Laboratories and process-tool builders need a high vacuum in their chambers with no trace of oil, for months without service. They need a magnetically levitated turbomolecular pump: a bladed high-speed rotor that floats without contact and needs no lubricant. It bolts straight to the chamber, often in a crowded frame and in any attitude. A backing pump takes its exhaust, and a separate rack controller feeds it through cables that unplug at the pump.

Small screws get dropped into chambers and must not reach the blades. Some users pump corrosive gas and want to flush the electrical parts with dry nitrogen. A power cut at full speed must not wreck the pump, and a burst rotor must stay inside it.

This is a premium product: performance and reliability come before price. About 400 are needed a year.

| Need | Target or limit |
|---|---|
| Nitrogen pumping speed at the inlet | 1,000 l/s |
| Ultimate pressure, after baking | 1e-7 Pa or lower |
| Backing pressure | up to 1 mbar |
| Inlet, JIS VG200 | 300 mm flange, 8 holes of 15 on 270, O-ring groove 225 to 241 |
| Outlet, KF40 | rim 55 mm |
| Height, with transport cover | 365 mm at most |
| Width | inside the inlet flange's 300 mm circle, hoses and plugs apart |
| Mass | 36 kg at most |
| Run-up | 5 minutes at most, on a 1 kVA controller |
| Attitude | any |
| Cooling water | 1 to 3 l/min, 5 to 30 °C, 4 bar, 10 mm hose |
| Nitrogen purge | 20 to 30 ml/min |
| Surroundings | 0 to 40 °C; inlet baked at 120 °C |
| Dropped parts | M3 screws and nuts kept out |
| Power cut, rotor burst | no wreck; all pieces contained |

**Design reasoning**

**What the gas asks for**

Nitrogen molecules move at roughly 400 to 470 m/s at room temperature, so the blades must move at a comparable speed. The VG200 groove starts at 225 mm. Inside it I need a sealing face, a recess for a net and a casing shoulder, which leaves a throat of 192 mm. Blade tips of 190 mm at 36,000 rpm run at π × 0.19 × 600 = 358 m/s.

At 1 mbar a molecule travels only about 0.07 mm between collisions. Blades work poorly there, so the last compression needs another kind of stage.

**Where the height goes**

| Choice | Taken | Alternative | Why it loses |
|---|---|---|---|
| Motor and bearings | on a column inside a bell-shaped rotor | below the rotor | rotor and column overlap by 136 mm; stacked, the pump would be about 464 mm high, against 365 |
| Compression | eight blade rows, then a spiral drag stage | blades only | weak at 1 mbar backing pressure |
| Rotor | one piece | eight discs on a shaft | eight fits that loosen as the bores grow with speed, each a source of unbalance |
| Four lowest stator rows | bent from sheet | milled | 3,200 halves a year to mill, for blades that a straight bend can form |

The one-piece rotor means that no whole stator ring can pass its blades. Each stator row is therefore two halves, slid in sideways.

**Blades and drag stage**

The rotor rows go from 12 blades at 38° on top, for speed, to 36 at 20° below, for compression. Seven stator rows stand between them with axial gaps of 1 to 1.3 mm. The upper three have twisted blades and are milled. The lower four are 0.61 mm sheet with blades bent up 20°.

Below the blades a 152 mm skirt runs inside six spiral channels, 16 mm high and 4 mm deep. The skirt's hoop stress is about ρv² = 2,810 × 275² = 213 MPa. That stretches its radius by 0.2 mm, so the 0.8 mm running gap closes to 0.6. The longest blades pull 145 MPa at the root: ρω²(95² − 42²)/2, with the radii in metres. I choose 7075-T6. The hub, with its holes, is the place to prove by overspeed. Before that, the stress at those holes has to be worked out, with fatigue from starts and stops and creep in a hot rotor.

**Floating 47 N in any attitude**

Two radial magnet rings, each of four electromagnets, and two axial magnets control five axes. The magnet gaps are 0.4 mm. Dry touchdown bearings catch the shaft after 0.15 mm, so 0.25 mm remains at the magnets when it lands.

- Axial: 200 turns at 1.8 A across a resting gap of 0.55 mm pull about 110 N on plain pole areas, over twice the rotor's weight. One magnet lifts the upright pump's rotor, the other that of an inverted pump.
- Radial: on its side the pump loads the upper ring with an estimated 37 N. A coil of 150 turns at 1.5 A pulls about 40 N on plain pole areas. Short bursts of 2.5 A lift the rotor off.

The targets are laminated because the field in them changes at every turn, and a rotor in vacuum sheds heat badly.

The rotor's boss sits up to 0.03 mm tight inside the shaft's head, where speed and heat make it grip harder. Six M5 screws hold it. The shaft's first bending frequency is estimated at 1,250 Hz, against 600 Hz of rotation. That margin isn't shown yet: it must be calculated for the 28 mm shaft in its sleeves, with the bell on it, at rest and at speed.

**Driving it, and losing the mains**

A two-pole magnet in a titanium sleeve turns inside a three-phase winding: 3 × 47 V × 4.75 A = 670 W. The rotor stores an estimated 73 kJ at speed. At constant torque, run-up takes 2 × 73,000 / 670 = 218 s. In a power cut the motor generates current for the bearings; if that fails too, the touchdown bearings take the shaft.

**A stack that tolerates baking**

Stepped aluminium spacers pinch the stator rims and centre one another. The casing closes face to face on the base, and a wave spring of about 620 N presses the stack. At 100 K above room temperature the aluminium outgrows the steel casing by about 0.08 mm, which the spring takes up. The stack can lift 0.5 mm at most, half a blade gap.

The 4.8 mm spacers and the 4 mm steel casing wall form the burst barrier round all blade rows but the lowest; the base surrounds that row and the skirt.

**Heat, purge and wiring**

Coil heat passes down the aluminium column into the base. A water loop potted in an aluminium ring is screwed under the base flange. Purge gas enters the wiring room, rises through the column past the coils and leaves round the shaft. It comes through a push-in fitting for 4 mm tube, since a bare port would not limit the flow. The fitting's 0.05 mm orifice passes 0.85 × 0.00196 mm² × 200 m/s = 20 ml/min for each bar of absolute supply pressure, so 26 ml/min at 1.3 bar. Pumps ordered without purge get a screw plug with a seal ring in the same thread.

Three wire looms leave the column 90° apart, with magnet and sensor wires on opposite sides. The wires are insulated with PTFE and soldered to the receptacles, so no plug lies in the vacuum.

**Pieces, materials and processes**

| Pieces | Material | Process | What it asks of the shape |
|---|---|---|---|
| Rotor | 7075-T6 | turned, cut on five axes, balanced | gaps that a cutter can enter |
| Shaft | 42CrMo4 | turned, nitrided, ground | seats that step down to one end |
| Thrust disc, nut | 42CrMo4 | turned, nickel plated; disc ground | flat faces for magnets and sensor |
| Targets, cores | electrical steel M270-35A | bonded stacks, ground | one outline along the axis |
| Magnet sleeve, shaft rings | titanium grade 5 | turned, ground | plain rings |
| Axial magnet yokes | S235 | turned, milled, nickel plated | open coil grooves |
| Casing | 304 | three turned rings, butt welded, then machined | 10 mm weld necks that keep seams off holes and corners |
| Base, column, bottom cap | 6061-T6 | turned, milled, drilled | flats for the port seals |
| Upper stators | 6061-T6 | milled from both faces | open slots between blades |
| Lower stators | 5052-H32 | punched, bent | blades that don't overlap |
| Spacers, drag stator | 6061-T6 | turned from tube | channels open at the end |
| Ports, gap ring | 304 | turned, drilled | key room behind the outlet rim |
| Water tube, its sockets | 304 | bent; sawn and drilled | wide bends |
| Net, bearing retainers | 304 | laser cut | flat plates |
| Cooling ring | 6061-T6 | turned, milled | an open bed for the tube |
| Shipping cover | 5052-H32 | laser cut | a flat disc |
| Coils | copper wire | wound, impregnated | room for the copper |

Bought, among others: the magnet, touchdown bearings, axial and speed sensors, hermetic receptacles, wave spring, FKM O-rings, hose elbows, purge fitting, screws and dust caps.

**Order of assembly**

1. Shrink targets and end ring onto the shaft, with the magnet and spacing rings glued between; grind, fit the rotor and balance.
2. Stack and wire the cores, test them, and shrink the hot column over them.
3. Fit the water line, column and drag stator to the base, then the upper axial magnet with the lower touchdown bearings.
4. Lower the rotor in. From below fit thrust disc, nut, gap ring and lower magnet. Solder the receptacles and close the cap.
5. Build up stator halves and spacers, then fit spring, casing, net and ports.

**Check against the brief**

| Target | Verdict |
|---|---|
| 1,000 l/s | missed: an estimated 900 l/s without the net, about 745 with it |
| 1e-7 Pa | to be tested |
| 1 mbar backing | to be tested |
| VG200, KF40 | met: flange 300 mm, 8 holes of 15 on 270, groove 225 to 241; outlet rim 55 mm |
| Height 365 mm | met: 328 over the cover's bolt heads, 320 without the cover |
| 300 mm circle | met: the edge of the outlet's cap reaches 144.3 mm from the axis |
| 36 kg | met: about 32 kg |
| Run-up 5 minutes | 3.6 minutes calculated without gas drag; to be tested. Losses and power factor still have to be summed against 1 kVA |
| Any attitude | to be tested; the horizontal margin is thin, 40 N against 37 before leakage and unbalance. The upper ring needs a longer core or more steady current, if its coils can shed the heat |
| Water | flow, pressure and hose met: narrowest bore 5.5 mm, loop loss about 0.1 bar at 3 l/min, elbows for 10 mm hose and 10 bar. Cooling on 1 l/min at 30 °C isn't calculated yet |
| Purge | 26 ml/min calculated, from a supply at 1.3 bar absolute; to be tested |
| 0 to 40 °C, 120 °C bake | to be tested |
| M3 parts kept out | met: mesh 2.5 mm across flats stops the thread, 2.9 mm thick, and so headless screws too; nuts and screw heads are 5.5 |
| Power cut, burst | to be tested, once the barrier and its screws are calculated against the rotor's 73 kJ |
| No oil | met: magnets and dry bearings use no lubricant |
| Months without service | to be tested |
| Corrosive gas | open: the rotor is bare 7075-T6; the buyer must name the gases before a coating is chosen |
| Premium price level | not costed |

The speed shortfall is the main weakness. It comes from the flat rotor blades, and the net costs a further 155 l/s. The touchdown bearings run dry and wear with each full landing; the lower pair comes out through the bottom cap, the upper one only after the rotor. How many landings they stand must be known before release. The rotor needs balancing again after a strip-down for cleaning. The water line comes off only after the port fittings, so it is an overhaul job.

**Speed behind the net**

The net has a 2.5 mm mesh, since an M3 thread is 2.9 mm thick. Through a 4 mm mesh a headless screw could pass, and a headed one 16 mm long would hang into the blades, 12 mm below the net. With 0.5 mm webs 69% of the net is open, and about 80% of the molecules that enter a hole 0.61 mm deep get through it: 56% in all. The open throat passes 3,400 l/s, so the present blades leave 1 / (1/900 + (1/0.56 − 1) / 3,400) = 745 l/s behind the net.

The upper rotor rows need twisted blades. To leave 1,000 l/s behind the net they must bring 1 / (1/1,000 − (1/0.56 − 1) / 3,400) = 1,300 l/s, or 44% more than the present 900; whether twist alone does it has to be calculated, then measured, and it lengthens the five-axis cutting.

The model that follows still has the flat blades, and they hold up its release.

design.py (build123d, millimetres) builds the pieces and their assembly, and ends with product, the parts list, where each made piece names the folder of its shop programs. Its other words: bodies: what moves as one, the first standing still; joins: how the copies of a body hold; joints: a tree, each at 0 in the pose drawn; after: joints that move first; holds_by: the pair that keeps a setting, or hand, or load; flexible: thin and springy; order: each copy with the way it comes from, and how far; show: about six seconds of the product at work; comes_out: pulls right out; in_place: wound, tied or threaded where it sits; yearly: how many are made in a year; spec: the ratings, loads, sizes and flows of such a product; harnesses: wires and cables with their ends, holds and runs, cut to length; tolerances: datums, sizes and fits that matter, by piece. Part 1 of 2:

FILE: design.py
"""Magnetically levitated compound turbomolecular pump: VG200 inlet, KF40 outlet, 36,000 rpm."""
from math import atan, cos, degrees, hypot, radians, sin, sqrt, tan

from build123d import *


# ---- Shop standards
EDGE = 0.3  # broken corners of turned pieces
FIT, SNUG, TIGHT = 0.04, 0.015, 0.04  # play of a centring seat; interference of one that a nut draws home, and of a shrunk one
PITCH = {3: 0.5, 4: 0.7, 5: 0.8, 8: 1.25}
CLEAR = {3: 3.4, 4: 4.5, 5: 5.5, 8: 9}
COUNTERBORE = {4: (7.5, 4.5), 5: (9, 5.5)}
COUNTERSINK = 6.8  # for M3
GLAND = {2: (2.7, 1.5), 2.5: (3.4, 1.9), 3.5: (4.8, 2.7), 6: (8, 4.5)}  # O-ring cord: groove width, depth
WASHER = {4: (7, 1.2, 4.1), 5: (8.8, 1.6, 5.1), 8: (12.7, 2, 8.1), 10: (18.1, 2.2, 10.2)}  # spring washers: outside, thickness, bore

# ---- Casing. A hole circle is (diameter, count, first angle), a seal (bore, cord).
HEIGHT = 320
INLET_D, INLET_T, INLET_HOLE = 300, 16, 15  # JIS B 2290 VG200
INLET_HOLES, INLET_SEAL = (270, 8, 22.5), (225, 6)
INLET_RING = (222.5, 6)  # JIS B 2401 V225: stretched 1% onto its groove, it stays there with the inlet down
COVER_T, COVER_HOLE = 1.9, 13  # keeps dust out in transit; it bears no vacuum
CASING_D = 210
CASING_BORE, THROAT_D = 202, 192
NECK = 10  # both flanges have a weld neck, which keeps the butt seams away from their holes and corners; polished flush
JOINT_D, JOINT_Z, JOINT_T, JOINT_HOLES = 245, 176, 13, (230, 8, 22.5)
JOINT_SEAL = (206, 3.5)
NET_D, NET_T, NET_DEPTH, NET_HOLES = 207, 0.61, 4, (198, 4, 0)
MESH, MESH_WEB = 2.5, 0.5  # hexagons across flats, which stop an M3 screw, even a headless one, or nut
INLET_Z = HEIGHT - INLET_T
SHOULDER_Z = INLET_Z + 3
TUBE_Z = JOINT_Z + JOINT_T + NECK
# The joint closes face to face; a wave spring under the shoulder presses the stack and takes up its tolerance and growth
WAVE_BORE, WAVE_D, WAVE_T, WAVES = 195.4, 201.4, 0.76, 14
WAVE_ROOM, WAVE_NIP, STACK_PLAY = 2, 0.3, 0.5  # its working height, its bite into the shoulder, and how far the stack can ever lift

# ---- Base and its ports. A pad is (angle, distance from the axis, height, bore, screw square, screw, thread depth).
BASE_D, BASE_Z, BASE_FLANGE_Z, BASE_CHAMFER = 200, 12, 154, (7, 14)
PORT_Z = 65
OUTLET_PAD = (180, 95, 54, 36, 43, 5, 10)  # screws spread so that a straight key passes the rim
PURGE_PAD = (270, 96, 48, 4, 25, 4, 9)
BEARING_PAD = (90, 96.5, 52, 26, 31.8, 3, 8)
MOTOR_PAD = (120, 97.5, 52, 20, 27, 3, 8)
PADS = (OUTLET_PAD, PURGE_PAD, BEARING_PAD, MOTOR_PAD)
SPIGOT_H = 6  # centres the casing
FLOOR_Z, WEB_Z, WIRING_D = 98, 86, 120  # exhaust room above the web, wiring room below
DUCT_AT, DUCT_SIZE, DUCT_R = 74, (19, 28), 9  # from the exhaust room down to the outlet
CAP_D, CAP_FLOOR, CAP_HOLES, CAP_SEAL = 156, 4, (142, 6, 30), (124, 2.5)
OUTLET_L, OUTLET_NECK, OUTLET_SQUARE, OUTLET_CORNERS, OUTLET_T = 45, 42.7, 52, 70, 7
KF_D, KF_RIM, KF_ANGLE, KF_RECESS, KF_DEPTH = 55, 3, 15, 41.2, 2.5  # ISO 2861 KF40
OUTLET_SEAL, PURGE_SEAL = (40, 2), (14, 2)
PURGE_D, PURGE_T = 46, 5
FITTING_M, FITTING_THREAD, FITTING_AF, FITTING_HEX = 5, 4, 9, 4  # the purge fitting's thread and its length; its hexagon
FITTING_D, FITTING_L, FITTING_TUBE = 8.5, 17, 4
RECEPTACLE_T, RECEPTACLE_BACK = 4, 8
BEARING_SHELL = (39.7, 34.9, 22.2, (28, 2))  # flange and thread of MIL-DTL-38999 series III size 21; length, seal
MOTOR_SHELL = (35, 28.6, 27, (22, 2))  # flange and thread of MIL-DTL-5015 size 18
BEARING_PINS, MOTOR_PINS = (1, 6, 14, 20), (1, 0, 9)  # inserts 21-41 and 18-1, in rings from the middle
EARTH_R = 55  # the earth screw, under the web
DUST_WALL, DUST_L = 1, 13

# ---- Water line: one loop under the base flange
WATER_D, WATER_WALL = 7.938, 1.2  # 5/16 inch tube
WATER_AT, WATER_SPREAD, WATER_BEND = 225, 9, 28
LOOP_R, WATER_RUN = 105, 16
SOCKET_Z, SOCKET_L, SOCKET_AF = 91, 18, 17.462  # 11/16 inch hexagon bar
SOCKET_THREAD = (13.16, 1.337, 9.5)
SOCKET_HEX, SOCKET_NECK = 14, 15  # the hexagon's length; the round neck above it
SOCKET_LAP = 4
ELBOW_Z, ELBOW_AIM, ELBOW_BODY, ELBOW_REACH, ELBOW_D, HOSE_D = 79, 215, 16, 25, 18, 10
ELBOW_AF, ELBOW_HEX, ELBOW_THREAD = 16, 3, 7  # the hexagon that seats its seal, and its thread's length
COOLING_D, COOLING_T, COOLING_GAP = 236, 10, 110
COOLING_HOLES, BED = (226, 7, WATER_AT + 45, 315), WATER_D + 0.1  # screws at every 45 degrees but in the gap; the tube's groove
LOOP_Z = BASE_FLANGE_Z - BED / 2
COOLING_Z = BASE_FLANGE_Z - COOLING_T
WATER_END_R = hypot(LOOP_R, WATER_RUN + WATER_BEND)
LOOP_GAP = WATER_SPREAD + degrees(atan((WATER_RUN + WATER_BEND) / LOOP_R))  # half the loop's opening
WATER_DROP = LOOP_Z - (SOCKET_Z + SOCKET_L - SOCKET_LAP)

TIP_D, BLADE_GAP, BLADE_EDGE, FIRST_ROW_Z = 190, 1, 0.4, 180  # 358 m/s at the tips
ROTOR_ROWS = [  # height, root radius, blades, angle, thickness
    (5, 76, 36, 20, 1), (5, 68, 36, 20, 1), (5, 68, 36, 20, 1), (5, 68, 36, 20, 1),
    (7, 66, 30, 28, 1.2), (10, 60, 22, 30, 1.2), (12, 52, 16, 35, 1.2), (18, 42, 12, 38, 1.6)]
PRESSED_ROW = (4, 64, 34, 20, 0.61)  # height, radius of the rotor's hub, blades, their angle, thickness
LOW_ROW, MIDDLE_ROW, HIGH_ROW = (7, 58, 30, 4), (9, 50, 22, 6), (11, 39, 20, 7)  # height, hub, blades, degrees between them
STATOR_ROWS = [PRESSED_ROW] * 4 + [LOW_ROW, MIDDLE_ROW, HIGH_ROW]
TAB_AT, TAB_SPAN, TAB_CHORD, SLIT = 81.5, 25, 9, 0.8  # a pressed blade, and the slit round it
RIM_D, INNER_RIM, SPLIT = 196.7, 2.5, 0.3
VANE_TIP, VANE_T = 93.5, 1.6  # blades of the milled rows
SPACER_D, STEP_D, STEP_H, STEP_LAP = 201.6, 197, 3, 2.5
ROW_Z = [FIRST_ROW_Z + sum(r[0] + s[0] + 2 * BLADE_GAP for r, s in zip(ROTOR_ROWS[:i], STATOR_ROWS)) for i in range(len(ROTOR_ROWS))]
STATOR_Z = [z + row[0] + BLADE_GAP for z, row in zip(ROW_Z, ROTOR_ROWS[:-1])]
SPACER_Z = [z + (row[4] if row is PRESSED_ROW else row[0]) for z, row in zip(STATOR_Z, STATOR_ROWS)]
ROTOR_TOP = ROW_Z[-1] + ROTOR_ROWS[-1][0]

# ---- Rotor body and drag stage
SKIRT_Z, SKIRT_D, SKIRT_BORE, SKIRT_GAP = 112, 152, 140, 0.8  # the skirt grows 0.2 into its gap at speed
BELL_BORE, BELL_Z, BELL_CHAMFER = 96, 190, 14
HUB_Z, HUB_T, RECESS_D, HUB_HOLES = 254, 16, 60, (28, 6, 0)
BOSS_D, BOSS_L, BOSS_TIGHT = 16, 5, 0.03  # the hub's boss centres it in the shaft's head, and grows tighter with speed and heat
JACK_M = 8  # a thread through the boss vents its seat, and takes the screw that jacks the rotor off
BALANCE_HOLES, BALANCE_THREAD = (70, 12, 0), 6  # M3, for balancing screws as needed: the upper plane
TRIM_HOLES = (56, 8, 0)  # M3 through the thrust disc, between its poles: the lower plane
DRAG_D, DRAG_T, DRAG_HOLES = 168, 8, (180, 6, 30)
DRAG_STARTS, DRAG_LEAD, DRAG_GROOVE, DRAG_DEPTH = 6, 120, 16, 4
DRAG_BORE = SKIRT_D + 2 * SKIRT_GAP

# ---- Column, radial bearings and motor
COLUMN_D, COLUMN_Z, COLUMN_TOP, COLUMN_CHAMFER = 92, 67, 248, 10
FOOT_D, FOOT_T, FOOT_HOLES = 124, 10, (110, 6, 30)
CORE_D, CORE_BORE, AIR_GAP, CORE_TOP = 80, 40, 0.4, 234
CORE_TIGHT, CORE_LEAD = 0.1, 1  # the column goes over the cores at 140 C, and still grips them at 80 C
SENSOR_T, RADIAL_T, MOTOR_T = 4, 28, 30
SENSOR_SPACER, CORE_SPACER, CORE_SPACER_BORE = 10, 16, 76
POLE_W, RETURN_W, BACK_IRON_D = 14, 10, 69.5  # four E-shaped electromagnets
COIL_AT, COIL_L, COIL_BUILD, SENSOR_BUILD = 20.5, 11.5, 5.5, 2
SLOTS, TOOTH_W, SLOT_D, SLOT_MOUTH = 12, 5, (43, 56), 2
END_TURNS, END_TURNS_D = 8, 68  # height and outside of the winding's ends
WAYS = SIGNAL_WAY, MOTOR_WAY, MAGNET_WAY = 15, 105, 195  # the three looms go down the column apart
WINDOW, CORE_FLAT = (31.5, 30), 36.5  # they pass between the poles (radius, angle from a pole) and along the motor's two flats
SPACER_NOTCH = (16, 9)  # width and depth: opens each end of those flats
EXIT_Z, EXIT_D, LINER = 77, 12.1, (10, 12, 11)  # a notch for each, open below, in which it is laid once the column is in the base; its liner
THERMISTOR, THERMISTOR_AT = (3, 3, 2), 25  # on the motor's lower end turns
CORES = (SENSOR_T, RADIAL_T, MOTOR_T, RADIAL_T, SENSOR_T)  # from the top down
CORE_GAPS = (SENSOR_SPACER, CORE_SPACER, CORE_SPACER, SENSOR_SPACER)
CORE_Z = [CORE_TOP - sum(CORES[:i + 1]) - sum(CORE_GAPS[:i]) for i in range(len(CORES))]

# ---- Touchdown bearings, axial bearing and shaft
UPPER_BEARING, LOWER_BEARING = (40, 52, 7), (17, 35, 10)  # bore, outside, width
TOUCH_GAP, END_PLAY = 0.15, 0.15  # the floating shaft's clearance each way
RETAINER_T, LEDGE, BEARING_NIP = 3.04, 3, 0.1  # the bearings stand proud, so that their retainers clamp them
UPPER_RETAINER, LOWER_RETAINER = (49, 69, (60, 4, 45)), (31, 55, (45, 3, 45))  # bore, outside, holes
YOKE_D, YOKE_SPIGOT, YOKE_HOLES, GAP_HOLES = 100, 3, (90, 4, 45), (90, 4, 0)
AXIAL_COIL, LEAD_HOLE, LEAD_HOLE_AT = (44, 68, 14), 3, 29.3
LEAD_WAY, LEAD_RISE = MAGNET_WAY + 10, 15  # the upper coil's leads leave by a hole in its yoke's rim, which grazes the groove's floor
CLIP_R, CLIP_ANGLES, CLIP_THREAD = 33, (45, 145), 6  # two P-clips under the lower yoke hold the looms' service loops
DISC_D, DISC_T, DISC_BORE, COLLAR_D, GAP_RING_BORE = 76, 7, 12, 21, 80
MARK_D, MARK_DEPTH = 5, 3  # two marks, drilled opposite each other in its rim, pass the speed pickup
CUP_D, CUP_H, CUP_FLANGE, CUP_BORE, CUP_FLOOR = 76, 23, 8, 31, 5  # the lower yoke
NUT_D, NUT_L, NUT_AF, NUT_M, NUT_PITCH, NUT_GRIP = 22, 16, 19, 10, 1, 10
PROBE_D, PROBE_PITCH, PROBE_L, PROBE_GAP = 10, 0.75, 16, 0.8
PROBE_TAIL, PROBE_AF = 4, 8  # flats to hold it by while it is locked; its lead leaves sideways between them
PICKUP_D, PICKUP_PITCH, PICKUP_L, PICKUP_AT = 4, 0.5, 15, 345  # the speed pickup, in the gap ring
SHAFT_D, RING_L, MAGNET_D, TARGET_L = 28, 12, 36, 48
UPPER_SEAT, LOWER_SEAT, SEAT_LEAD = 29, 27, 1.5  # the seats step down, so that a hot target runs free as far as its own
SLEEVE_TIGHT = 0.08  # keeps the magnet in compression at speed
TARGET_D = CORE_BORE - 2 * AIR_GAP
HEAD_Z = CORE_Z[2] + MOTOR_T + RING_L + TARGET_L
LOWER_TARGET_Z = CORE_Z[2] - RING_L - TARGET_L
YOKE_TOP = COLUMN_Z + YOKE_SPIGOT
PAIR_TOP = YOKE_TOP + BEARING_NIP
PAIR_Z = PAIR_TOP - 2 * LOWER_BEARING[2]
YOKE_Z = PAIR_Z - LEDGE
GAP_RING_T = DISC_T + 2 * AIR_GAP
CUP_Z = YOKE_Z - GAP_RING_T - CUP_H
DISC_Z = YOKE_Z - AIR_GAP - DISC_T
SHAFT_Z = DISC_Z - NUT_GRIP
PROBE_Z = DISC_Z - NUT_L - PROBE_GAP - PROBE_L

UP, DOWN = (Align.CENTER, Align.CENTER, Align.MIN), (Align.CENTER, Align.CENTER, Align.MAX)


def polar(r, angle, z=0):
    return (r * cos(radians(angle)), r * sin(radians(angle)), z)


def circle_of(holes):
    return PolarLocations(holes[0] / 2, *holes[1:])


def under(z):
    """A plane that looks down, with the product's angles mirrored."""
    return Plane((0, 0, z), x_dir=(1, 0, 0), z_dir=(0, 0, -1))


def pad_plane(pad):
    return Plane(polar(pad[1], pad[0], PORT_Z), x_dir=polar(1, pad[0] + 90), z_dir=polar(1, pad[0]))


def square_of(pad):
    return GridLocations(pad[4], pad[4], 2, 2)


def bore(d, depth):
    Cylinder(d / 2, depth, align=DOWN, mode=Mode.SUBTRACT)


def tapped(d, depth):
    bore(d, depth)
    bore(round(d - PITCH[d] + 0.01, 1), depth + 2 * PITCH[d])


def drilled(d, depth):
    """A blind hole, as deep as the drill's point, to be subtracted."""
    return turned([(0, -depth), (d / 2, 0.3 * d - depth), (d / 2, 0), (0, 0)])


def groove(inside, outside, depth):
    """A ring groove in a face, to be subtracted."""
    with BuildPart() as tool:
        Cylinder(outside / 2, depth, align=DOWN)
        bore(inside, depth)
    return tool.part


def gland(seal):
    width, depth = GLAND[seal[1]]
    return seal[0], seal[0] + 2 * width, depth


def section(points, origin=0, edge=EDGE, seam=None):
    """Half section (radius, height) of a turned piece, anticlockwise, with its outer corners broken, except at the height of a seam."""
    out = []
    for a, b, c in zip(points[-1:] + points, points, points[1:] + points[:1]):
        back, on = Vector(a) - Vector(b), Vector(c) - Vector(b)
        outer = b[0] > 0 and b[1] != seam and on.cross(back).Z > 0 and abs(on.dot(back)) < 1e-6 and min(on.length, back.length) > 3 * edge
        out += [Vector(b) + way.normalized() * edge for way in (back, on)] if outer and edge else [Vector(b)]
    return [(round(p.X, 4), round(p.Y - origin, 4)) for p in out]


def ring(inside, outside, length, edge=EDGE):
    return section([(inside / 2, 0), (outside / 2, 0), (outside / 2, length), (inside / 2, length)], edge=edge)


def rim(d, low, high, edge=0.8):
    """A flange's chamfered rim."""
    return [(d / 2 - edge, low), (d / 2, low + edge), (d / 2, high - edge), (d / 2 - edge, high)]


def turned(points):
    with BuildPart() as piece:
        with BuildSketch(Plane.XZ):
            Polygon(*points, align=None)
        revolve()
    return piece.part


# ---------------------------------------------------------------- casing
INLET_FLANGE = section([
    (CASING_BORE / 2, -NECK), (CASING_D / 2, -NECK), (CASING_D / 2, 0), *rim(INLET_D, 0, INLET_T), (NET_D / 2 + 0.5, INLET_T),
    (NET_D / 2 + 0.5, INLET_T - NET_DEPTH), (THROAT_D / 2, INLET_T - NET_DEPTH), (THROAT_D / 2, SHOULDER_Z - INLET_Z),
    (CASING_BORE / 2, SHOULDER_Z - INLET_Z)], seam=-NECK)
CASING_TUBE = ring(CASING_BORE, CASING_D, INLET_Z - NECK - TUBE_Z, 0)
JOINT_FLANGE = section([
    (CASING_BORE / 2, 0), *rim(JOINT_D, 0, JOINT_T, 0.5), (CASING_D / 2, JOINT_T),
    (CASING_D / 2, JOINT_T + NECK), (CASING_BORE / 2, JOINT_T + NECK)], seam=JOINT_T + NECK)


def make_inlet_flange():
    with BuildPart() as flange:
        add(turned(INLET_FLANGE))
        with Locations((0, 0, INLET_T)):
            add(groove(*gland(INLET_SEAL)), mode=Mode.SUBTRACT)
            with circle_of(INLET_HOLES):
                bore(INLET_HOLE, INLET_T)
            with circle_of(NET_HOLES):  # right through the shoulder, so that they vent
                bore(3, INLET_T)
    return flange.part


def make_casing_tube():
    return turned(CASING_TUBE)


def make_joint_flange():
    with BuildPart() as flange:
        add(turned(JOINT_FLANGE))
        with circle_of(JOINT_HOLES):
            Hole(CLEAR[8] / 2)
    return flange.part


def make_shipping_cover():
    with BuildPart() as cover:
        with BuildSketch():
            Circle(INLET_D / 2)
            with circle_of(INLET_HOLES):
                Circle(COVER_HOLE / 2, mode=Mode.SUBTRACT)
        extrude(amount=COVER_T)
    return cover.part


MESH_CELL = [polar(MESH / sqrt(3), 30 + 60 * k) for k in range(6)]


def mesh_cells():
    step = MESH + MESH_WEB
    span = range(-int(THROAT_D / step), int(THROAT_D / step))
    cells = [((i + j % 2 / 2) * step, j * step * sqrt(3) / 2) for j in span for i in span]
    return [cell for cell in cells if hypot(*cell) < (THROAT_D - MESH) / 2]


def make_inlet_net():
    cells = [Pos(cell) * Wire.make_polygon(MESH_CELL) for cell in mesh_cells()]
    screws = [place * Wire.make_circle(CLEAR[3] / 2) for place in circle_of(NET_HOLES)]
    with BuildPart() as net:
        extrude(Face(Wire.make_circle(NET_D / 2), cells + screws), amount=NET_T, clean=False)
    return net.part


# ---------------------------------------------------------------- base and ports
BASE = section([
    (WIRING_D / 2, BASE_Z), (BASE_D / 2 - BASE_CHAMFER[0], BASE_Z), (BASE_D / 2, BASE_Z + BASE_CHAMFER[1]), (BASE_D / 2, BASE_FLANGE_Z),
    *rim(JOINT_D, BASE_FLANGE_Z, JOINT_Z), (CASING_BORE / 2 - FIT, JOINT_Z), (CASING_BORE / 2 - FIT, JOINT_Z + SPIGOT_H),
    (STEP_D / 2 - FIT, JOINT_Z + SPIGOT_H), (STEP_D / 2 - FIT, STATOR_Z[0]), (THROAT_D / 2, STATOR_Z[0]), (THROAT_D / 2, JOINT_Z - DRAG_T),
    (DRAG_D / 2, JOINT_Z - DRAG_T), (DRAG_D / 2, FLOOR_Z), (YOKE_D / 2, FLOOR_Z), (YOKE_D / 2, WEB_Z), (WIRING_D / 2, WEB_Z)])
BOTTOM_CAP = section([(0, 0), *rim(CAP_D, 0, BASE_Z), (WIRING_D / 2, BASE_Z), (WIRING_D / 2, CAP_FLOOR), (0, CAP_FLOOR)])
KF_BACK = OUTLET_L - KF_RIM - (KF_D - OUTLET_NECK) / 2 * tan(radians(KF_ANGLE))
OUTLET_STUB = section([
    (OUTLET_PAD[3] / 2, 0), (OUTLET_CORNERS / 2, 0), (OUTLET_CORNERS / 2, OUTLET_T), (OUTLET_NECK / 2, OUTLET_T), (OUTLET_NECK / 2, KF_BACK),
    (KF_D / 2, OUTLET_L - KF_RIM), (KF_D / 2, OUTLET_L), (KF_RECESS / 2, OUTLET_L), (KF_RECESS / 2, OUTLET_L - KF_DEPTH),
    (OUTLET_PAD[3] / 2, OUTLET_L - KF_DEPTH)])
PURGE_PLATE = ring(0, PURGE_D, PURGE_T)
DRAG_THREAD, CAP_THREAD = 10, 11  # depths


def make_base():
    with BuildPart() as base:  # its origin is on the floor, under the bottom cap
        add(turned(BASE))
        with Locations((0, 0, JOINT_Z)):
            add(groove(*gland(JOINT_SEAL)), mode=Mode.SUBTRACT)
            with circle_of(JOINT_HOLES):
                bore(8, JOINT_Z - BASE_FLANGE_Z)
            with circle_of(COOLING_HOLES):
                bore(3, JOINT_Z - BASE_FLANGE_Z)
        with Locations((0, 0, JOINT_Z - DRAG_T)), circle_of(DRAG_HOLES):
            tapped(4, DRAG_THREAD)
        with Locations((0, 0, FLOOR_Z)), circle_of(FOOT_HOLES):
            bore(5, FLOOR_Z - WEB_Z)
        with Locations(polar(EARTH_R, MOTOR_PAD[0], FLOOR_Z)):
            bore(4, FLOOR_Z - WEB_Z)
        with Locations(under(BASE_Z)), circle_of(CAP_HOLES):
            tapped(5, CAP_THREAD)
        with BuildSketch(Plane.XY.offset(FLOOR_Z)):
            with Locations((-DUCT_AT, 0)):
                RectangleRounded(*DUCT_SIZE, DUCT_R)
        extrude(amount=PORT_Z - FLOOR_Z, mode=Mode.SUBTRACT)
        for pad in PADS:
            with Locations(pad_plane(pad)):
                Box(BASE_D / 2, pad[2], BASE_D / 2, align=UP, mode=Mode.SUBTRACT)
                bore(pad[3], port_depth(pad))
                with square_of(pad):
                    tapped(pad[5], pad[6])
    return base.part


def port_depth(pad):
    return pad[1] - (DUCT_AT - DUCT_SIZE[0] / 2 if pad is OUTLET_PAD else YOKE_D / 2)


def make_bottom_cap():
    with BuildPart() as cap:
        add(turned(BOTTOM_CAP))
        with Locations((0, 0, BASE_Z)):
            add(groove(*gland(CAP_SEAL)), mode=Mode.SUBTRACT)
        with Locations(under(0)), circle_of(CAP_HOLES):
            bore(CLEAR[5], BASE_Z)
            bore(*COUNTERBORE[5])
    return cap.part


def make_outlet_stub():
    with BuildPart() as stub:
        add(turned(OUTLET_STUB))
        with BuildSketch():
            Circle(OUTLET_CORNERS)
            Rectangle(OUTLET_SQUARE, OUTLET_SQUARE, mode=Mode.SUBTRACT)
        extrude(amount=OUTLET_T, mode=Mode.SUBTRACT)
        with Locations(under(0)):
            add(groove(*gland(OUTLET_SEAL)), mode=Mode.SUBTRACT)
            with square_of(OUTLET_PAD):
                bore(CLEAR[5], OUTLET_T)
    return stub.part


def make_purge_plate():
    with BuildPart() as plate:
        add(turned(PURGE_PLATE))
        with Locations(under(0)):
            add(groove(*gland(PURGE_SEAL)), mode=Mode.SUBTRACT)
            bore(FITTING_M, PURGE_T)  # tapped through, for the fitting or a plug
            with square_of(PURGE_PAD):
                bore(CLEAR[4], PURGE_T)
    return plate.part


# ---------------------------------------------------------------- water line
COOLING_RING = ring(BASE_D + 0.3, COOLING_D, COOLING_T)


def water_leg(side):
    """Where one end of the loop leaves the circle, and its heading there."""
    angle = WATER_AT + side * LOOP_GAP
    return Vector(polar(LOOP_R, angle)), Vector(polar(1, angle - side * 90))


def make_water_tube():
    with BuildPart() as tube:
        with BuildLine() as path:
            ThreePointArc(water_leg(1)[0], polar(LOOP_R, WATER_AT + 180), water_leg(-1)[0])
            for side in (1, -1):
                start, way = water_leg(side)
                corner = start + way * (WATER_RUN + WATER_BEND)
                run = Line(start, start + way * WATER_RUN)
                bend = TangentArc(run @ 1, corner - (0, 0, WATER_BEND), tangent=way)
                Line(bend @ 1, corner - (0, 0, WATER_DROP))
        with BuildSketch(Plane(corner - (0, 0, WATER_DROP))):
            Circle(WATER_D / 2)
            Circle(WATER_D / 2 - WATER_WALL, mode=Mode.SUBTRACT)
        sweep(path=path.wire())
    return tube.part


SOCKET_BLANK = [(0, 0), *rim(SOCKET_AF + 3, 0, SOCKET_HEX, 1.7), (SOCKET_NECK / 2, SOCKET_HEX + 1),
                (SOCKET_NECK / 2, SOCKET_L - 1), (SOCKET_NECK / 2 - 1, SOCKET_L), (0, SOCKET_L)]
SOCKET_BORES = (11.8, SOCKET_THREAD[2] + 2.5), 6, 8.1  # tap drill and its depth, passage, seat of the tube


def make_water_socket():
    with BuildPart() as socket:
        with BuildSketch():
            RegularPolygon(SOCKET_AF / 2, 6, major_radius=False)
        extrude(amount=SOCKET_L)
        add(turned(SOCKET_BLANK), mode=Mode.INTERSECT)
        with Locations(under(0)):
            bore(SOCKET_THREAD[0], SOCKET_THREAD[2])
            bore(*SOCKET_BORES[0])
            bore(SOCKET_BORES[1], SOCKET_L)
        with Locations((0, 0, SOCKET_L)):
            bore(SOCKET_BORES[2], SOCKET_LAP)
    return socket.part


def make_cooling_ring():
    with BuildPart() as cooling_ring:  # the tube is potted in it; it is screwed flat against the base flange over heat-conducting paste
        add(turned(COOLING_RING))
        with BuildSketch(Plane.XZ), Locations((LOOP_R, COOLING_T)):
            SlotCenterToCenter(BED, BED, rotation=90)
        revolve(mode=Mode.SUBTRACT)
        with BuildSketch(), Locations(Rot(0, 0, WATER_AT)):
            Rectangle(COOLING_D, COOLING_GAP, align=(Align.MIN, Align.CENTER))
        extrude(amount=COOLING_T, mode=Mode.SUBTRACT)
        with Locations(*around(COOLING_HOLES, 0, True)):
            CounterSinkHole(CLEAR[3] / 2, COUNTERSINK / 2, counter_sink_angle=90)
    return cooling_ring.part


# ---------------------------------------------------------------- rotor and stators
BOSS_R = (BOSS_D + BOSS_TIGHT) / 2
BELL_END = [(BOSS_R - 0.5, HUB_Z - BOSS_L), (BOSS_R, HUB_Z - BOSS_L + 0.5), (BOSS_R, HUB_Z),
            (BELL_BORE / 2 - BELL_CHAMFER, HUB_Z), (BELL_BORE / 2, HUB_Z - BELL_CHAMFER), (BELL_BORE / 2, BELL_Z)]


def rotor_section(tips):
    """The bell, with its rows as whole discs (tips) or cut back to the blade roots."""
    rows = []
    for i, (z, row) in enumerate(zip(ROW_Z, ROTOR_ROWS)):
        r = TIP_D / 2 if tips else row[1]
        rows += [(r, z), (r, z + row[0])]
        if i < len(STATOR_ROWS):
            rows += [(STATOR_ROWS[i][1], z + row[0]), (STATOR_ROWS[i][1], ROW_Z[i + 1])]
    flare = (SKIRT_BORE - BELL_BORE) / 2
    return section([
        (SKIRT_BORE / 2, SKIRT_Z), (SKIRT_D / 2, SKIRT_Z), *[(SKIRT_D / 2, FIRST_ROW_Z)] * tips, *rows,
        (RECESS_D / 2, ROTOR_TOP), (RECESS_D / 2, HUB_Z + HUB_T + 4), (RECESS_D / 2 - 4, HUB_Z + HUB_T), (JACK_M / 2, HUB_Z + HUB_T),
        (JACK_M / 2, HUB_Z - BOSS_L), *BELL_END, (SKIRT_BORE / 2, BELL_Z - flare)], SKIRT_Z, edge=0)


def blade(row):
    """A flat rotor blade along x; its top edge leads."""
    height, root, _, angle, thickness = row
    run, half = 1 / tan(radians(angle)), thickness / sin(radians(angle)) / 2
    lean = height * run / 2
    with BuildPart() as plate:
        with BuildSketch(Plane.YZ):
            Polygon((lean - half, 0), (lean + half, 0), (half - lean, height), (-lean - half, height), align=None)
            Rectangle(2 * (lean + half - BLADE_EDGE * run), 2 * height, mode=Mode.INTERSECT)
        extrude(amount=TIP_D / 2)
        add(turned(ring(2 * root - 2, TIP_D, height, 0)), mode=Mode.INTERSECT)
    return plate.part


def make_rotor():
    with BuildPart() as rotor:
        add(turned(rotor_section(tips=False)))
        with Locations((0, 0, HUB_Z + HUB_T - SKIRT_Z)), circle_of(HUB_HOLES):
            bore(CLEAR[5], HUB_T)
        with Locations((0, 0, ROTOR_TOP - SKIRT_Z)), circle_of(BALANCE_HOLES):
            tapped(3, BALANCE_THREAD)
        for z, row in zip(ROW_Z, ROTOR_ROWS):
            one = blade(row)
            with Locations((0, 0, z - SKIRT_Z)), PolarLocations(0, row[2]):
                add(one)
    return rotor.part


def blade_span(row):
    """A milled stator blade's root radius, its angle round the axis, and its rise."""
    height, hub, count, slot = row
    return hub + BLADE_GAP + INNER_RIM, 360 / count - slot, height - VANE_T


def milled_stator(row):
    """Half a ring of twisted blades between two rims; they slope against the rotor's."""
    height, hub, count, slot = row
    root, span, rise = blade_span(row)
    with BuildPart() as vane:
        with BuildLine():
            Helix(rise * 360 / span, rise, root, center=(0, 0, VANE_T / 2))
        with BuildSketch(Plane.XZ), Locations((root - 1, 0)):
            Rectangle(VANE_TIP - root + 2, VANE_T, align=Align.MIN)
        sweep(is_frenet=True)
    with BuildPart() as half:
        with BuildSketch():
            Circle(RIM_D / 2)
            Circle(VANE_TIP, mode=Mode.SUBTRACT)
            Circle(root)
            Circle(hub + BLADE_GAP, mode=Mode.SUBTRACT)
            split(bisect_by=Plane.ZX.offset(SPLIT / 2))
        extrude(amount=height)
        with PolarLocations(0, count // 2, slot / 2, 180):
            add(vane.part)
    return half.part


def make_low_stator():
    return milled_stator(LOW_ROW)


def make_middle_stator():
    return milled_stator(MIDDLE_ROW)


def make_high_stator():
    return milled_stator(HIGH_ROW)


def make_pressed_stator():
    _, hub, count, angle, t = PRESSED_ROW
    root, mitre = Vector(-TAB_CHORD / 2, t / 2), Vector(t / 2 * tan(radians(angle / 2)), -t / 2)
    web, tip, across = root.X - SLIT - t, root + polar(TAB_CHORD, angle), Vector(polar(t / 2, angle - 90))
    with BuildPart() as vane:  # cut free on three sides and bent up from its web
        with BuildSketch(Plane.YZ):
            Polygon((web, 0), root + mitre, tip + across, tip - across, root - mitre, (web, t), align=None)
        extrude(amount=TAB_SPAN / 2, both=True)
    with BuildPart() as half:
        with BuildSketch():
            Circle(RIM_D / 2)
            Circle(hub + BLADE_GAP, mode=Mode.SUBTRACT)
            split(bisect_by=Plane.ZX.offset(SPLIT / 2))
        extrude(amount=t)
        with PolarLocations(TAB_AT, count // 2, 180 / count, 180):
            Box(TAB_SPAN + 2 * SLIT, TAB_CHORD + 2 * SLIT, t, align=UP, mode=Mode.SUBTRACT)
            add(vane.part)
    return half.part


def spacer_section(i):
    """It stands on stator i; its skirt centres that stator's halves and nests on the step below. The topmost step seats the wave spring."""
    height = (STATOR_Z + [SHOULDER_Z - STACK_PLAY])[i + 1] - SPACER_Z[i]
    skirt = STATOR_Z[i] - STEP_LAP - SPACER_Z[i]
    r, step = (STEP_D / 2 - FIT, STEP_H) if i + 1 < len(STATOR_Z) else (WAVE_BORE / 2 - 0.2, WAVE_ROOM - STACK_PLAY)
    return section([
        (STEP_D / 2, skirt), (SPACER_D / 2, skirt), (SPACER_D / 2, height - step), (r, height - step),
        (r, height), (THROAT_D / 2, height), (THROAT_D / 2, 0), (STEP_D / 2, 0)])


def make_short_spacer():
    return turned(spacer_section(0))


def make_fourth_spacer():
    return turned(spacer_section(3))


def make_fifth_spacer():
    return turned(spacer_section(4))


def make_sixth_spacer():
    return turned(spacer_section(5))


def make_top_spacer():
    return turned(spacer_section(6))


DRAG_STATOR = section([
    (DRAG_BORE / 2, SKIRT_Z), (DRAG_D / 2 - FIT, SKIRT_Z), (DRAG_D / 2 - FIT, JOINT_Z - DRAG_T), (THROAT_D / 2 - 0.5, JOINT_Z - DRAG_T),
    (THROAT_D / 2 - 0.5, JOINT_Z), (DRAG_BORE / 2, JOINT_Z)], SKIRT_Z)


def make_drag_stator():
    length = JOINT_Z - SKIRT_Z
    with BuildPart() as channel:
        with BuildLine():
            Helix(DRAG_LEAD, length + 2 * DRAG_GROOVE, DRAG_BORE / 2, center=(0, 0, -DRAG_GROOVE))
        with BuildSketch(Plane.XZ), Locations((DRAG_BORE / 2, -DRAG_GROOVE)):
            Rectangle(2 * DRAG_DEPTH, DRAG_GROOVE)
        sweep(is_frenet=True)
    with BuildPart() as stator:
        add(turned(DRAG_STATOR))
        with Locations((0, 0, length)), circle_of(DRAG_HOLES):
            bore(CLEAR[4], DRAG_T)
            bore(*COUNTERBORE[4])
        with PolarLocations(0, DRAG_STARTS):
            add(channel.part, mode=Mode.SUBTRACT)
    return stator.part


# ---------------------------------------------------------------- shaft
RELIEF_W, RELIEF_D = 2, 8.6  # run-out of the nut's thread
BOSS_SEAT = BOSS_L + 2  # depth
SEATS = [((LOWER_SEAT + TIGHT) / 2, LOWER_TARGET_Z - RING_L), ((LOWER_SEAT + TIGHT) / 2, LOWER_TARGET_Z + TARGET_L),
         (SHAFT_D / 2, LOWER_TARGET_Z + TARGET_L + SEAT_LEAD), (SHAFT_D / 2, HEAD_Z - TARGET_L),
         ((UPPER_SEAT + TIGHT) / 2, HEAD_Z - TARGET_L + SEAT_LEAD), ((UPPER_SEAT + TIGHT) / 2, HEAD_Z)]
SHAFT = section([
    (0, SHAFT_Z), (NUT_M / 2 - 0.8, SHAFT_Z), (NUT_M / 2, SHAFT_Z + 0.8), (NUT_M / 2, DISC_Z - 1), (RELIEF_D / 2, DISC_Z - 1),
    (RELIEF_D / 2, DISC_Z - 1 + RELIEF_W), ((DISC_BORE + SNUG) / 2, DISC_Z - 1 + RELIEF_W), ((DISC_BORE + SNUG) / 2, PAIR_Z - END_PLAY),
    (LOWER_BEARING[0] / 2 - TOUCH_GAP, PAIR_Z - END_PLAY), (LOWER_BEARING[0] / 2 - TOUCH_GAP, PAIR_TOP + END_PLAY),
    (COLLAR_D / 2, PAIR_TOP + END_PLAY), (COLLAR_D / 2, LOWER_TARGET_Z - RING_L), *SEATS,
    (UPPER_BEARING[0] / 2 - TOUCH_GAP, HEAD_Z), (UPPER_BEARING[0] / 2 - TOUCH_GAP, HUB_Z),
    (BOSS_D / 2, HUB_Z), (BOSS_D / 2, HUB_Z - BOSS_SEAT), (0, HUB_Z - BOSS_SEAT)], SHAFT_Z)
SHAFT_RING = ring(SHAFT_D + FIT, TARGET_D, RING_L)
END_RING = ring(LOWER_SEAT, TARGET_D, RING_L)
MAGNET_SLEEVE = ring(MAGNET_D - SLEEVE_TIGHT, TARGET_D, MOTOR_T)
THRUST_DISC = section([
    (DISC_BORE / 2, 0), (DISC_D / 2, 0), (DISC_D / 2, DISC_T), (COLLAR_D / 2, DISC_T),
    (COLLAR_D / 2, PAIR_Z - END_PLAY - DISC_Z), (DISC_BORE / 2, PAIR_Z - END_PLAY - DISC_Z)])
TARGET_NUT = ring(0, NUT_D, NUT_L)
HUB_THREAD, NUT_THREAD = 11, NUT_GRIP + 2  # depths


def make_shaft():
    with BuildPart() as shaft:
        add(turned(SHAFT))
        with Locations((0, 0, HUB_Z - SHAFT_Z)), circle_of(HUB_HOLES):
            tapped(5, HUB_THREAD)
    return shaft.part


def radial_target(seat, stock=0):
    return turned(ring(seat - 2 * stock, TARGET_D + 2 * stock, TARGET_L, 0))


def make_upper_target():
    return radial_target(UPPER_SEAT)


def make_lower_target():
    return radial_target(LOWER_SEAT)


def make_end_ring():
    return turned(END_RING)


def make_shaft_ring():
    return turned(SHAFT_RING)


def make_magnet_sleeve():
    return turned(MAGNET_SLEEVE)


def make_thrust_disc():
    mark = drilled(MARK_D, MARK_DEPTH)
    with BuildPart() as disc:
        add(turned(THRUST_DISC))
        with Locations((0, 0, DISC_T)), circle_of(TRIM_HOLES):
            bore(3, DISC_T)
        with Locations((0, 0, DISC_T / 2)), PolarLocations(DISC_D / 2, 2), Locations(Plane.YZ):
            add(mark, mode=Mode.SUBTRACT)
    return disc.part


def make_target_nut():
    with BuildPart() as nut:  # its closed end is what the axial sensor reads
        add(turned(TARGET_NUT))
        with Locations((0, 0, NUT_L)):
            bore(NUT_M, NUT_THREAD)
            bore(NUT_M - NUT_PITCH, NUT_THREAD + 2 * NUT_PITCH)
        with GridLocations(NUT_AF + NUT_D, 0, 2, 1):
            Box(NUT_D, NUT_D, NUT_L / 2, align=UP, mode=Mode.SUBTRACT)
    return nut.part


# ---------------------------------------------------------------- column and magnets
UPPER_RETAINER_Z = COLUMN_TOP + BEARING_NIP
SEAT_Z = UPPER_RETAINER_Z - UPPER_BEARING[2]
COLUMN = section([
    (CORE_D / 2 + CORE_LEAD, COLUMN_Z), ((YOKE_D - FIT) / 2, COLUMN_Z), ((YOKE_D - FIT) / 2, FLOOR_Z), (FOOT_D / 2, FLOOR_Z), (FOOT_D / 2, FLOOR_Z + FOOT_T),
    (COLUMN_D / 2, FLOOR_Z + FOOT_T), (COLUMN_D / 2, COLUMN_TOP - COLUMN_CHAMFER), (COLUMN_D / 2 - COLUMN_CHAMFER, COLUMN_TOP),
    (UPPER_BEARING[1] / 2, COLUMN_TOP), (UPPER_BEARING[1] / 2, SEAT_Z), (UPPER_RETAINER[0] / 2, SEAT_Z), (UPPER_RETAINER[0] / 2, SEAT_Z - LEDGE),
    (CORE_SPACER_BORE / 2, SEAT_Z - LEDGE), (CORE_SPACER_BORE / 2, CORE_TOP), (CORE_D / 2, CORE_TOP), (CORE_D / 2, COLUMN_Z + CORE_LEAD)], COLUMN_Z, edge=0)
CORE_SPACER_RING = ring(CORE_SPACER_BORE, CORE_D + TIGHT, CORE_SPACER)
SENSOR_SPACER_RING = ring(CORE_SPACER_BORE, CORE_D - FIT, SENSOR_SPACER)
UPPER_YOKE = section([
    (LOWER_RETAINER[0] / 2, YOKE_Z), (YOKE_D / 2 - 0.5, YOKE_Z), (YOKE_D / 2 - 0.5, COLUMN_Z), ((CORE_D - FIT) / 2, COLUMN_Z),
    ((CORE_D - FIT) / 2, YOKE_TOP), (LOWER_BEARING[1] / 2, YOKE_TOP), (LOWER_BEARING[1] / 2, PAIR_Z), (LOWER_RETAINER[0] / 2, PAIR_Z)], YOKE_Z)
GAP_RING = ring(GAP_RING_BORE, YOKE_D - 1, GAP_RING_T)
LOWER_YOKE = section([
    (0, 0), (CUP_D / 2, 0), (CUP_D / 2, CUP_H - CUP_FLANGE), (YOKE_D / 2 - 0.5, CUP_H - CUP_FLANGE), (YOKE_D / 2 - 0.5, CUP_H),
    (CUP_BORE / 2, CUP_H), (CUP_BORE / 2, CUP_FLOOR), (0, CUP_FLOOR)])
YOKE_THREAD, RETAINER_THREAD = 12, 6  # depths


def make_column():
    with BuildPart() as column:
        add(turned(COLUMN))
        with Locations((0, 0, FLOOR_Z + FOOT_T - COLUMN_Z)), circle_of(FOOT_HOLES):
            bore(CLEAR[5], FOOT_T)
        with Locations((0, 0, COLUMN_TOP - COLUMN_Z)), circle_of(UPPER_RETAINER[2]):
            bore(3, UPPER_BEARING[2] + LEDGE)
        with Locations(under(0)), circle_of(YOKE_HOLES):
            tapped(4, YOKE_THREAD)
        with BuildSketch(*[Plane((0, 0, 0), x_dir=(0, 0, 1), z_dir=polar(1, way)) for way in WAYS]):
            SlotCenterToCenter(2 * (EXIT_Z - COLUMN_Z), EXIT_D)
        extrude(amount=YOKE_D, mode=Mode.SUBTRACT)
    return column.part


def make_core_spacer():
    with BuildPart() as spacer:  # its notched end faces the motor
        add(turned(CORE_SPACER_RING))
        Box(2 * CORE_D, *SPACER_NOTCH, align=UP, mode=Mode.SUBTRACT)
    return spacer.part


def make_sensor_spacer():
    return turned(SENSOR_SPACER_RING)


def pole_core(thickness, stock=0):
    with BuildPart() as core:
        with BuildSketch():
            Circle((CORE_D + CORE_TIGHT) / 2 + stock)
            Circle(BACK_IRON_D / 2, mode=Mode.SUBTRACT)
            with PolarLocations(CORE_D / 4, 4):
                Rectangle(CORE_D / 2 - 8, POLE_W)
            with PolarLocations(CORE_D / 4, 4, 45):
                Rectangle(CORE_D / 2 - 8, RETURN_W)
            Circle(CORE_BORE / 2 - stock, mode=Mode.SUBTRACT)
        extrude(amount=thickness)
    return core.part


def make_radial_core():
    return pole_core(RADIAL_T)


def make_sensor_core():
    return pole_core(SENSOR_T)


def pole_coil(thickness, build):
    with BuildPart() as coil:
        with BuildSketch():
            RectangleRounded(POLE_W + 2 * build, thickness + 2 * build, build)
            Rectangle(POLE_W, thickness, mode=Mode.SUBTRACT)
        extrude(amount=COIL_L)
    return coil.part


def make_radial_coil():
    return pole_coil(RADIAL_T, COIL_BUILD)


def make_sensor_coil():
    return pole_coil(SENSOR_T, SENSOR_BUILD)


def motor_slots(liner):
    with BuildSketch() as slots:
        Circle(SLOT_D[1] / 2 - liner)
        Circle(SLOT_D[0] / 2 + liner, mode=Mode.SUBTRACT)
        with PolarLocations(CORE_D / 4, SLOTS):
            Rectangle(CORE_D / 2, TOOTH_W + 2 * liner, mode=Mode.SUBTRACT)
    return slots.sketch


def make_motor_core(stock=0):
    slots = motor_slots(0)
    with BuildPart() as core:
        with BuildSketch():
            Circle((CORE_D + CORE_TIGHT) / 2 + stock)
            Circle(CORE_BORE / 2 - stock, mode=Mode.SUBTRACT)
            add(slots, mode=Mode.SUBTRACT)
            with PolarLocations(SLOT_D[0] / 2, SLOTS, 180 / SLOTS):
                Rectangle(SLOT_D[0] - CORE_BORE + 1, SLOT_MOUTH, mode=Mode.SUBTRACT)
            Rectangle(2 * CORE_FLAT, 2 * CORE_D, mode=Mode.INTERSECT)
        extrude(amount=MOTOR_T)
    return core.part


def make_motor_winding():
    sides, end = motor_slots(0.25), turned(ring(SLOT_D[0], END_TURNS_D, END_TURNS, 2))
    with BuildPart() as winding:  # three phases in star, two poles
        extrude(sides, amount=MOTOR_T)
        with Locations((0, 0, -END_TURNS), (0, 0, MOTOR_T)):
            add(end)
    return winding.part


def retainer(inside, outside, holes):
    with BuildPart() as plate:
        with BuildSketch():
            Circle(outside / 2)
            Circle(inside / 2, mode=Mode.SUBTRACT)
        extrude(amount=RETAINER_T)
        with Locations((0, 0, RETAINER_T)), circle_of(holes):
            CounterSinkHole(CLEAR[3] / 2, COUNTERSINK / 2, counter_sink_angle=90)
    return plate.part


def make_upper_retainer():
    return retainer(*UPPER_RETAINER)


def make_lower_retainer():
    return retainer(*LOWER_RETAINER)

def make_upper_yoke():
    lead_hole = drilled(LEAD_HOLE, YOKE_D / 2 - LEAD_HOLE_AT)
    with BuildPart() as yoke:
        add(turned(UPPER_YOKE))
        with Locations(under(0)):
            add(groove(*AXIAL_COIL), mode=Mode.SUBTRACT)
            with circle_of(YOKE_HOLES):
                bore(CLEAR[4], COLUMN_Z - YOKE_Z)
                bore(*COUNTERBORE[4])
            with circle_of(GAP_HOLES):
                tapped(4, YOKE_THREAD)
        with Locations((0, 0, YOKE_TOP - YOKE_Z)), circle_of(LOWER_RETAINER[2]):
            tapped(3, RETAINER_THREAD)
        with Locations(Plane(polar(YOKE_D / 2, LEAD_WAY, LEAD_RISE), z_dir=polar(1, LEAD_WAY))):
            add(lead_hole, mode=Mode.SUBTRACT)
    return yoke.part


def make_gap_ring():
    with BuildPart() as gap_ring:
        add(turned(GAP_RING))
        with circle_of(GAP_HOLES):
            Hole(CLEAR[4] / 2)
        with Locations(Plane(polar(YOKE_D / 2, PICKUP_AT, GAP_RING_T / 2), z_dir=polar(1, PICKUP_AT))):
            bore(PICKUP_D, YOKE_D / 2)
    return gap_ring.part


def make_lower_yoke():
    with BuildPart() as yoke:
        add(turned(LOWER_YOKE))
        with Locations((0, 0, CUP_H)):
            add(groove(*AXIAL_COIL), mode=Mode.SUBTRACT)
            bore(PROBE_D, CUP_H)
            with circle_of(GAP_HOLES):
                bore(CLEAR[4], CUP_FLANGE)
            with Locations(polar(LEAD_HOLE_AT, LEAD_WAY)):
                bore(LEAD_HOLE, CUP_H)
        with Locations(*[Pos(polar(CLIP_R, angle)) * under(0).location for angle in CLIP_ANGLES]):
            tapped(3, CLIP_THREAD)
    return yoke.part


def make_axial_coil():
    return turned(ring(AXIAL_COIL[0] + 0.2, AXIAL_COIL[1] - 0.2, AXIAL_COIL[2] - 0.5, 0.5))


# ---------------------------------------------------------------- bought parts
HEAD = {3: 5.5, 4: 7, 5: 8.5, 8: 13}
KEY = {3: 2.5, 4: 3, 5: 4, 8: 6}
M10_AF, M10_HEAD, M10_NUT, M10_WASHER = 16, 6.4, 8.4, (10.5, 20, 2)
PIN_STEP, PIN_L = 3.5, 4
VENT = 1.2  # bore of the screws that close blind holes in the gas path
CLIP_BORES, CLIP_W, CLIP_T, CLIP_REACH = (4.5, 6), 7, 0.5, 8  # P-clips: their band, and from the screw to the loom
LUG_HOLE, LUG_W, LUG_T, LUG_REACH, LUG_TUBE = 4.3, 8, 1.6, 14, (2.6, 4.2, 7)


def hex_socket(across, depth, z):
    with BuildPart() as key:
        with BuildSketch(Plane.XY.offset(z)):
            RegularPolygon(across / 2, 6, major_radius=False)
        extrude(amount=-depth)
    return key.part


def shank(d, length):
    return [(0, -length), (d * 0.4, -length), (d / 2, d * 0.1 - length)]


def make_cap_screw(d, length):
    with BuildPart() as screw:
        add(turned([*shank(d, length), (d / 2, 0), (HEAD[d] / 2, 0), (HEAD[d] / 2, 0.9 * d), (HEAD[d] / 2 - 0.1 * d, d), (0, d)]))
        add(hex_socket(KEY[d], 0.55 * d, d), mode=Mode.SUBTRACT)
    return screw.part


def make_vented_screw(d, length):
    with BuildPart() as screw:
        add(make_cap_screw(d, length))
        Hole(VENT / 2)
    return screw.part


def make_countersunk_screw(d, length):
    with BuildPart() as screw:
        add(turned([*shank(d, length), (d / 2, -0.62 * d), (1.12 * d, 0), (0, 0)]))
        add(hex_socket(KEY[d] - 0.5, 0.45 * d, 0), mode=Mode.SUBTRACT)
    return screw.part


def hexagon(across, height):
    with BuildPart() as head:
        add(hex_socket(across, height, height))
        add(turned([(0, 0), (across / 2, 0), (0.6 * across, 0.06 * across), (0.6 * across, height - 0.06 * across), (across / 2, height), (0, height)]), mode=Mode.INTERSECT)
    return head.part


def make_cover_bolt():
    with BuildPart() as bolt:
        add(hexagon(M10_AF, M10_HEAD))
        add(turned([*shank(10, 35), (5, 0), (0, 0)]))
    return bolt.part


def make_nut(d, across, height):
    with BuildPart() as nut:
        add(hexagon(across, height))
        Hole(d / 2)
    return nut.part


def make_spring_washer(d):
    outside, thickness, inside = WASHER[d]
    with BuildPart() as washer:
        add(turned(ring(inside, outside, thickness, 0)))
        with Locations(Location((outside / 2, 0, thickness / 2), (30, 0, 0))):
            Box(outside / 2, 0.3, 4 * thickness, mode=Mode.SUBTRACT)
    return washer.part


def make_wave_spring():
    rise = (WAVE_ROOM + WAVE_NIP - WAVE_T) / 2
    edges = [Edge.make_spline([Vector(polar(d / 2, 45 * k / WAVES, rise * (1 - cos(radians(45 * k))))) for k in range(8 * WAVES)], periodic=True)
             for d in (WAVE_BORE, WAVE_D)]
    return Solid.extrude(Face.make_surface_from_curves(*edges), (0, 0, WAVE_T))


def make_plain_washer():
    return turned(ring(*M10_WASHER, 0))


def make_o_ring(seal):
    with BuildPart() as o_ring:
        Torus(sum(seal) / 2, seal[1] / 2)
    return o_ring.part


def make_touchdown_bearing(size):
    inside, outside, width = size
    with BuildPart() as bearing:  # rings and balls as one piece
        add(turned(ring(inside, outside, width)))
        for face in (Plane.XY.offset(width), under(0)):  # the balls' track between the rings
            with Locations(face):
                add(groove(0.7 * inside + 0.3 * outside, 0.3 * inside + 0.7 * outside, 1), mode=Mode.SUBTRACT)
    return bearing.part


def make_motor_magnet():
    return turned(ring(SHAFT_D + FIT, MAGNET_D, MOTOR_T))


def make_axial_sensor():
    with BuildPart() as probe:
        add(turned(ring(0, PROBE_D, PROBE_L)))
        with GridLocations(PROBE_AF + PROBE_D, 0, 2, 1):
            Box(PROBE_D, PROBE_D, PROBE_TAIL, align=UP, mode=Mode.SUBTRACT)
    return probe.part


def make_speed_pickup():
    return turned(ring(0, PICKUP_D, PICKUP_L))


def make_thermistor():
    with BuildPart() as thermistor:
        Box(*THERMISTOR, align=DOWN)
    return thermistor.part


def make_earth_lug():
    with BuildPart() as lug:  # a flat palm and a barrel
        with BuildSketch(), Locations(((LUG_REACH - LUG_TUBE[2]) / 2, 0)):
            SlotCenterToCenter(LUG_REACH - LUG_TUBE[2], LUG_W)
        extrude(amount=LUG_T)
        Hole(LUG_HOLE / 2)
        with Locations(Plane((LUG_REACH, 0, LUG_TUBE[1] / 2 + 0.05), z_dir=(1, 0, 0))):
            Cylinder(LUG_TUBE[1] / 2, LUG_TUBE[2], align=DOWN)
            bore(LUG_TUBE[0], LUG_TUBE[2])
    return lug.part


def make_lead_liner():
    return turned(ring(*LINER))


def make_p_clip(d):
    with BuildPart() as clip:  # drawn closed, its two legs as one
        with BuildSketch():
            Circle(CLIP_W / 2)
            Rectangle(CLIP_REACH, CLIP_W, align=(Align.MIN, Align.CENTER))
        extrude(amount=2 * CLIP_T)
        Hole(CLEAR[3] / 2)
        with Locations(Plane.XZ), Locations((CLIP_REACH, d / 2 + CLIP_T)):
            Cylinder(d / 2 + CLIP_T, CLIP_W)
            Cylinder(d / 2, CLIP_W, mode=Mode.SUBTRACT)
    return clip.part


def pins(rings):
    return [polar(PIN_STEP * k, 360 * i / count)[:2] for k, count in enumerate(rings) for i in range(count)]


def make_receptacle(pad, shell, rings):
    flange, thread, length, seal = shell
    with BuildPart() as receptacle:
        with BuildSketch():
            RectangleRounded(flange, flange, 4)
        extrude(amount=RECEPTACLE_T)
        Cylinder(thread / 2, length, align=UP)
        Cylinder(pad[3] / 2 - 0.5, RECEPTACLE_BACK - PIN_L, align=DOWN)
        with Locations((0, 0, length)):
            bore(thread - 5, DUST_L - 3)
        with Locations((0, 0, -RECEPTACLE_BACK)), Locations(*pins(rings)):
            Cylinder(0.6, length + RECEPTACLE_BACK - 3, align=UP)
        with Locations(under(0)):
            add(groove(*gland(seal)), mode=Mode.SUBTRACT)
            with square_of(pad):
                bore(CLEAR[3], RECEPTACLE_T)
    return receptacle.part
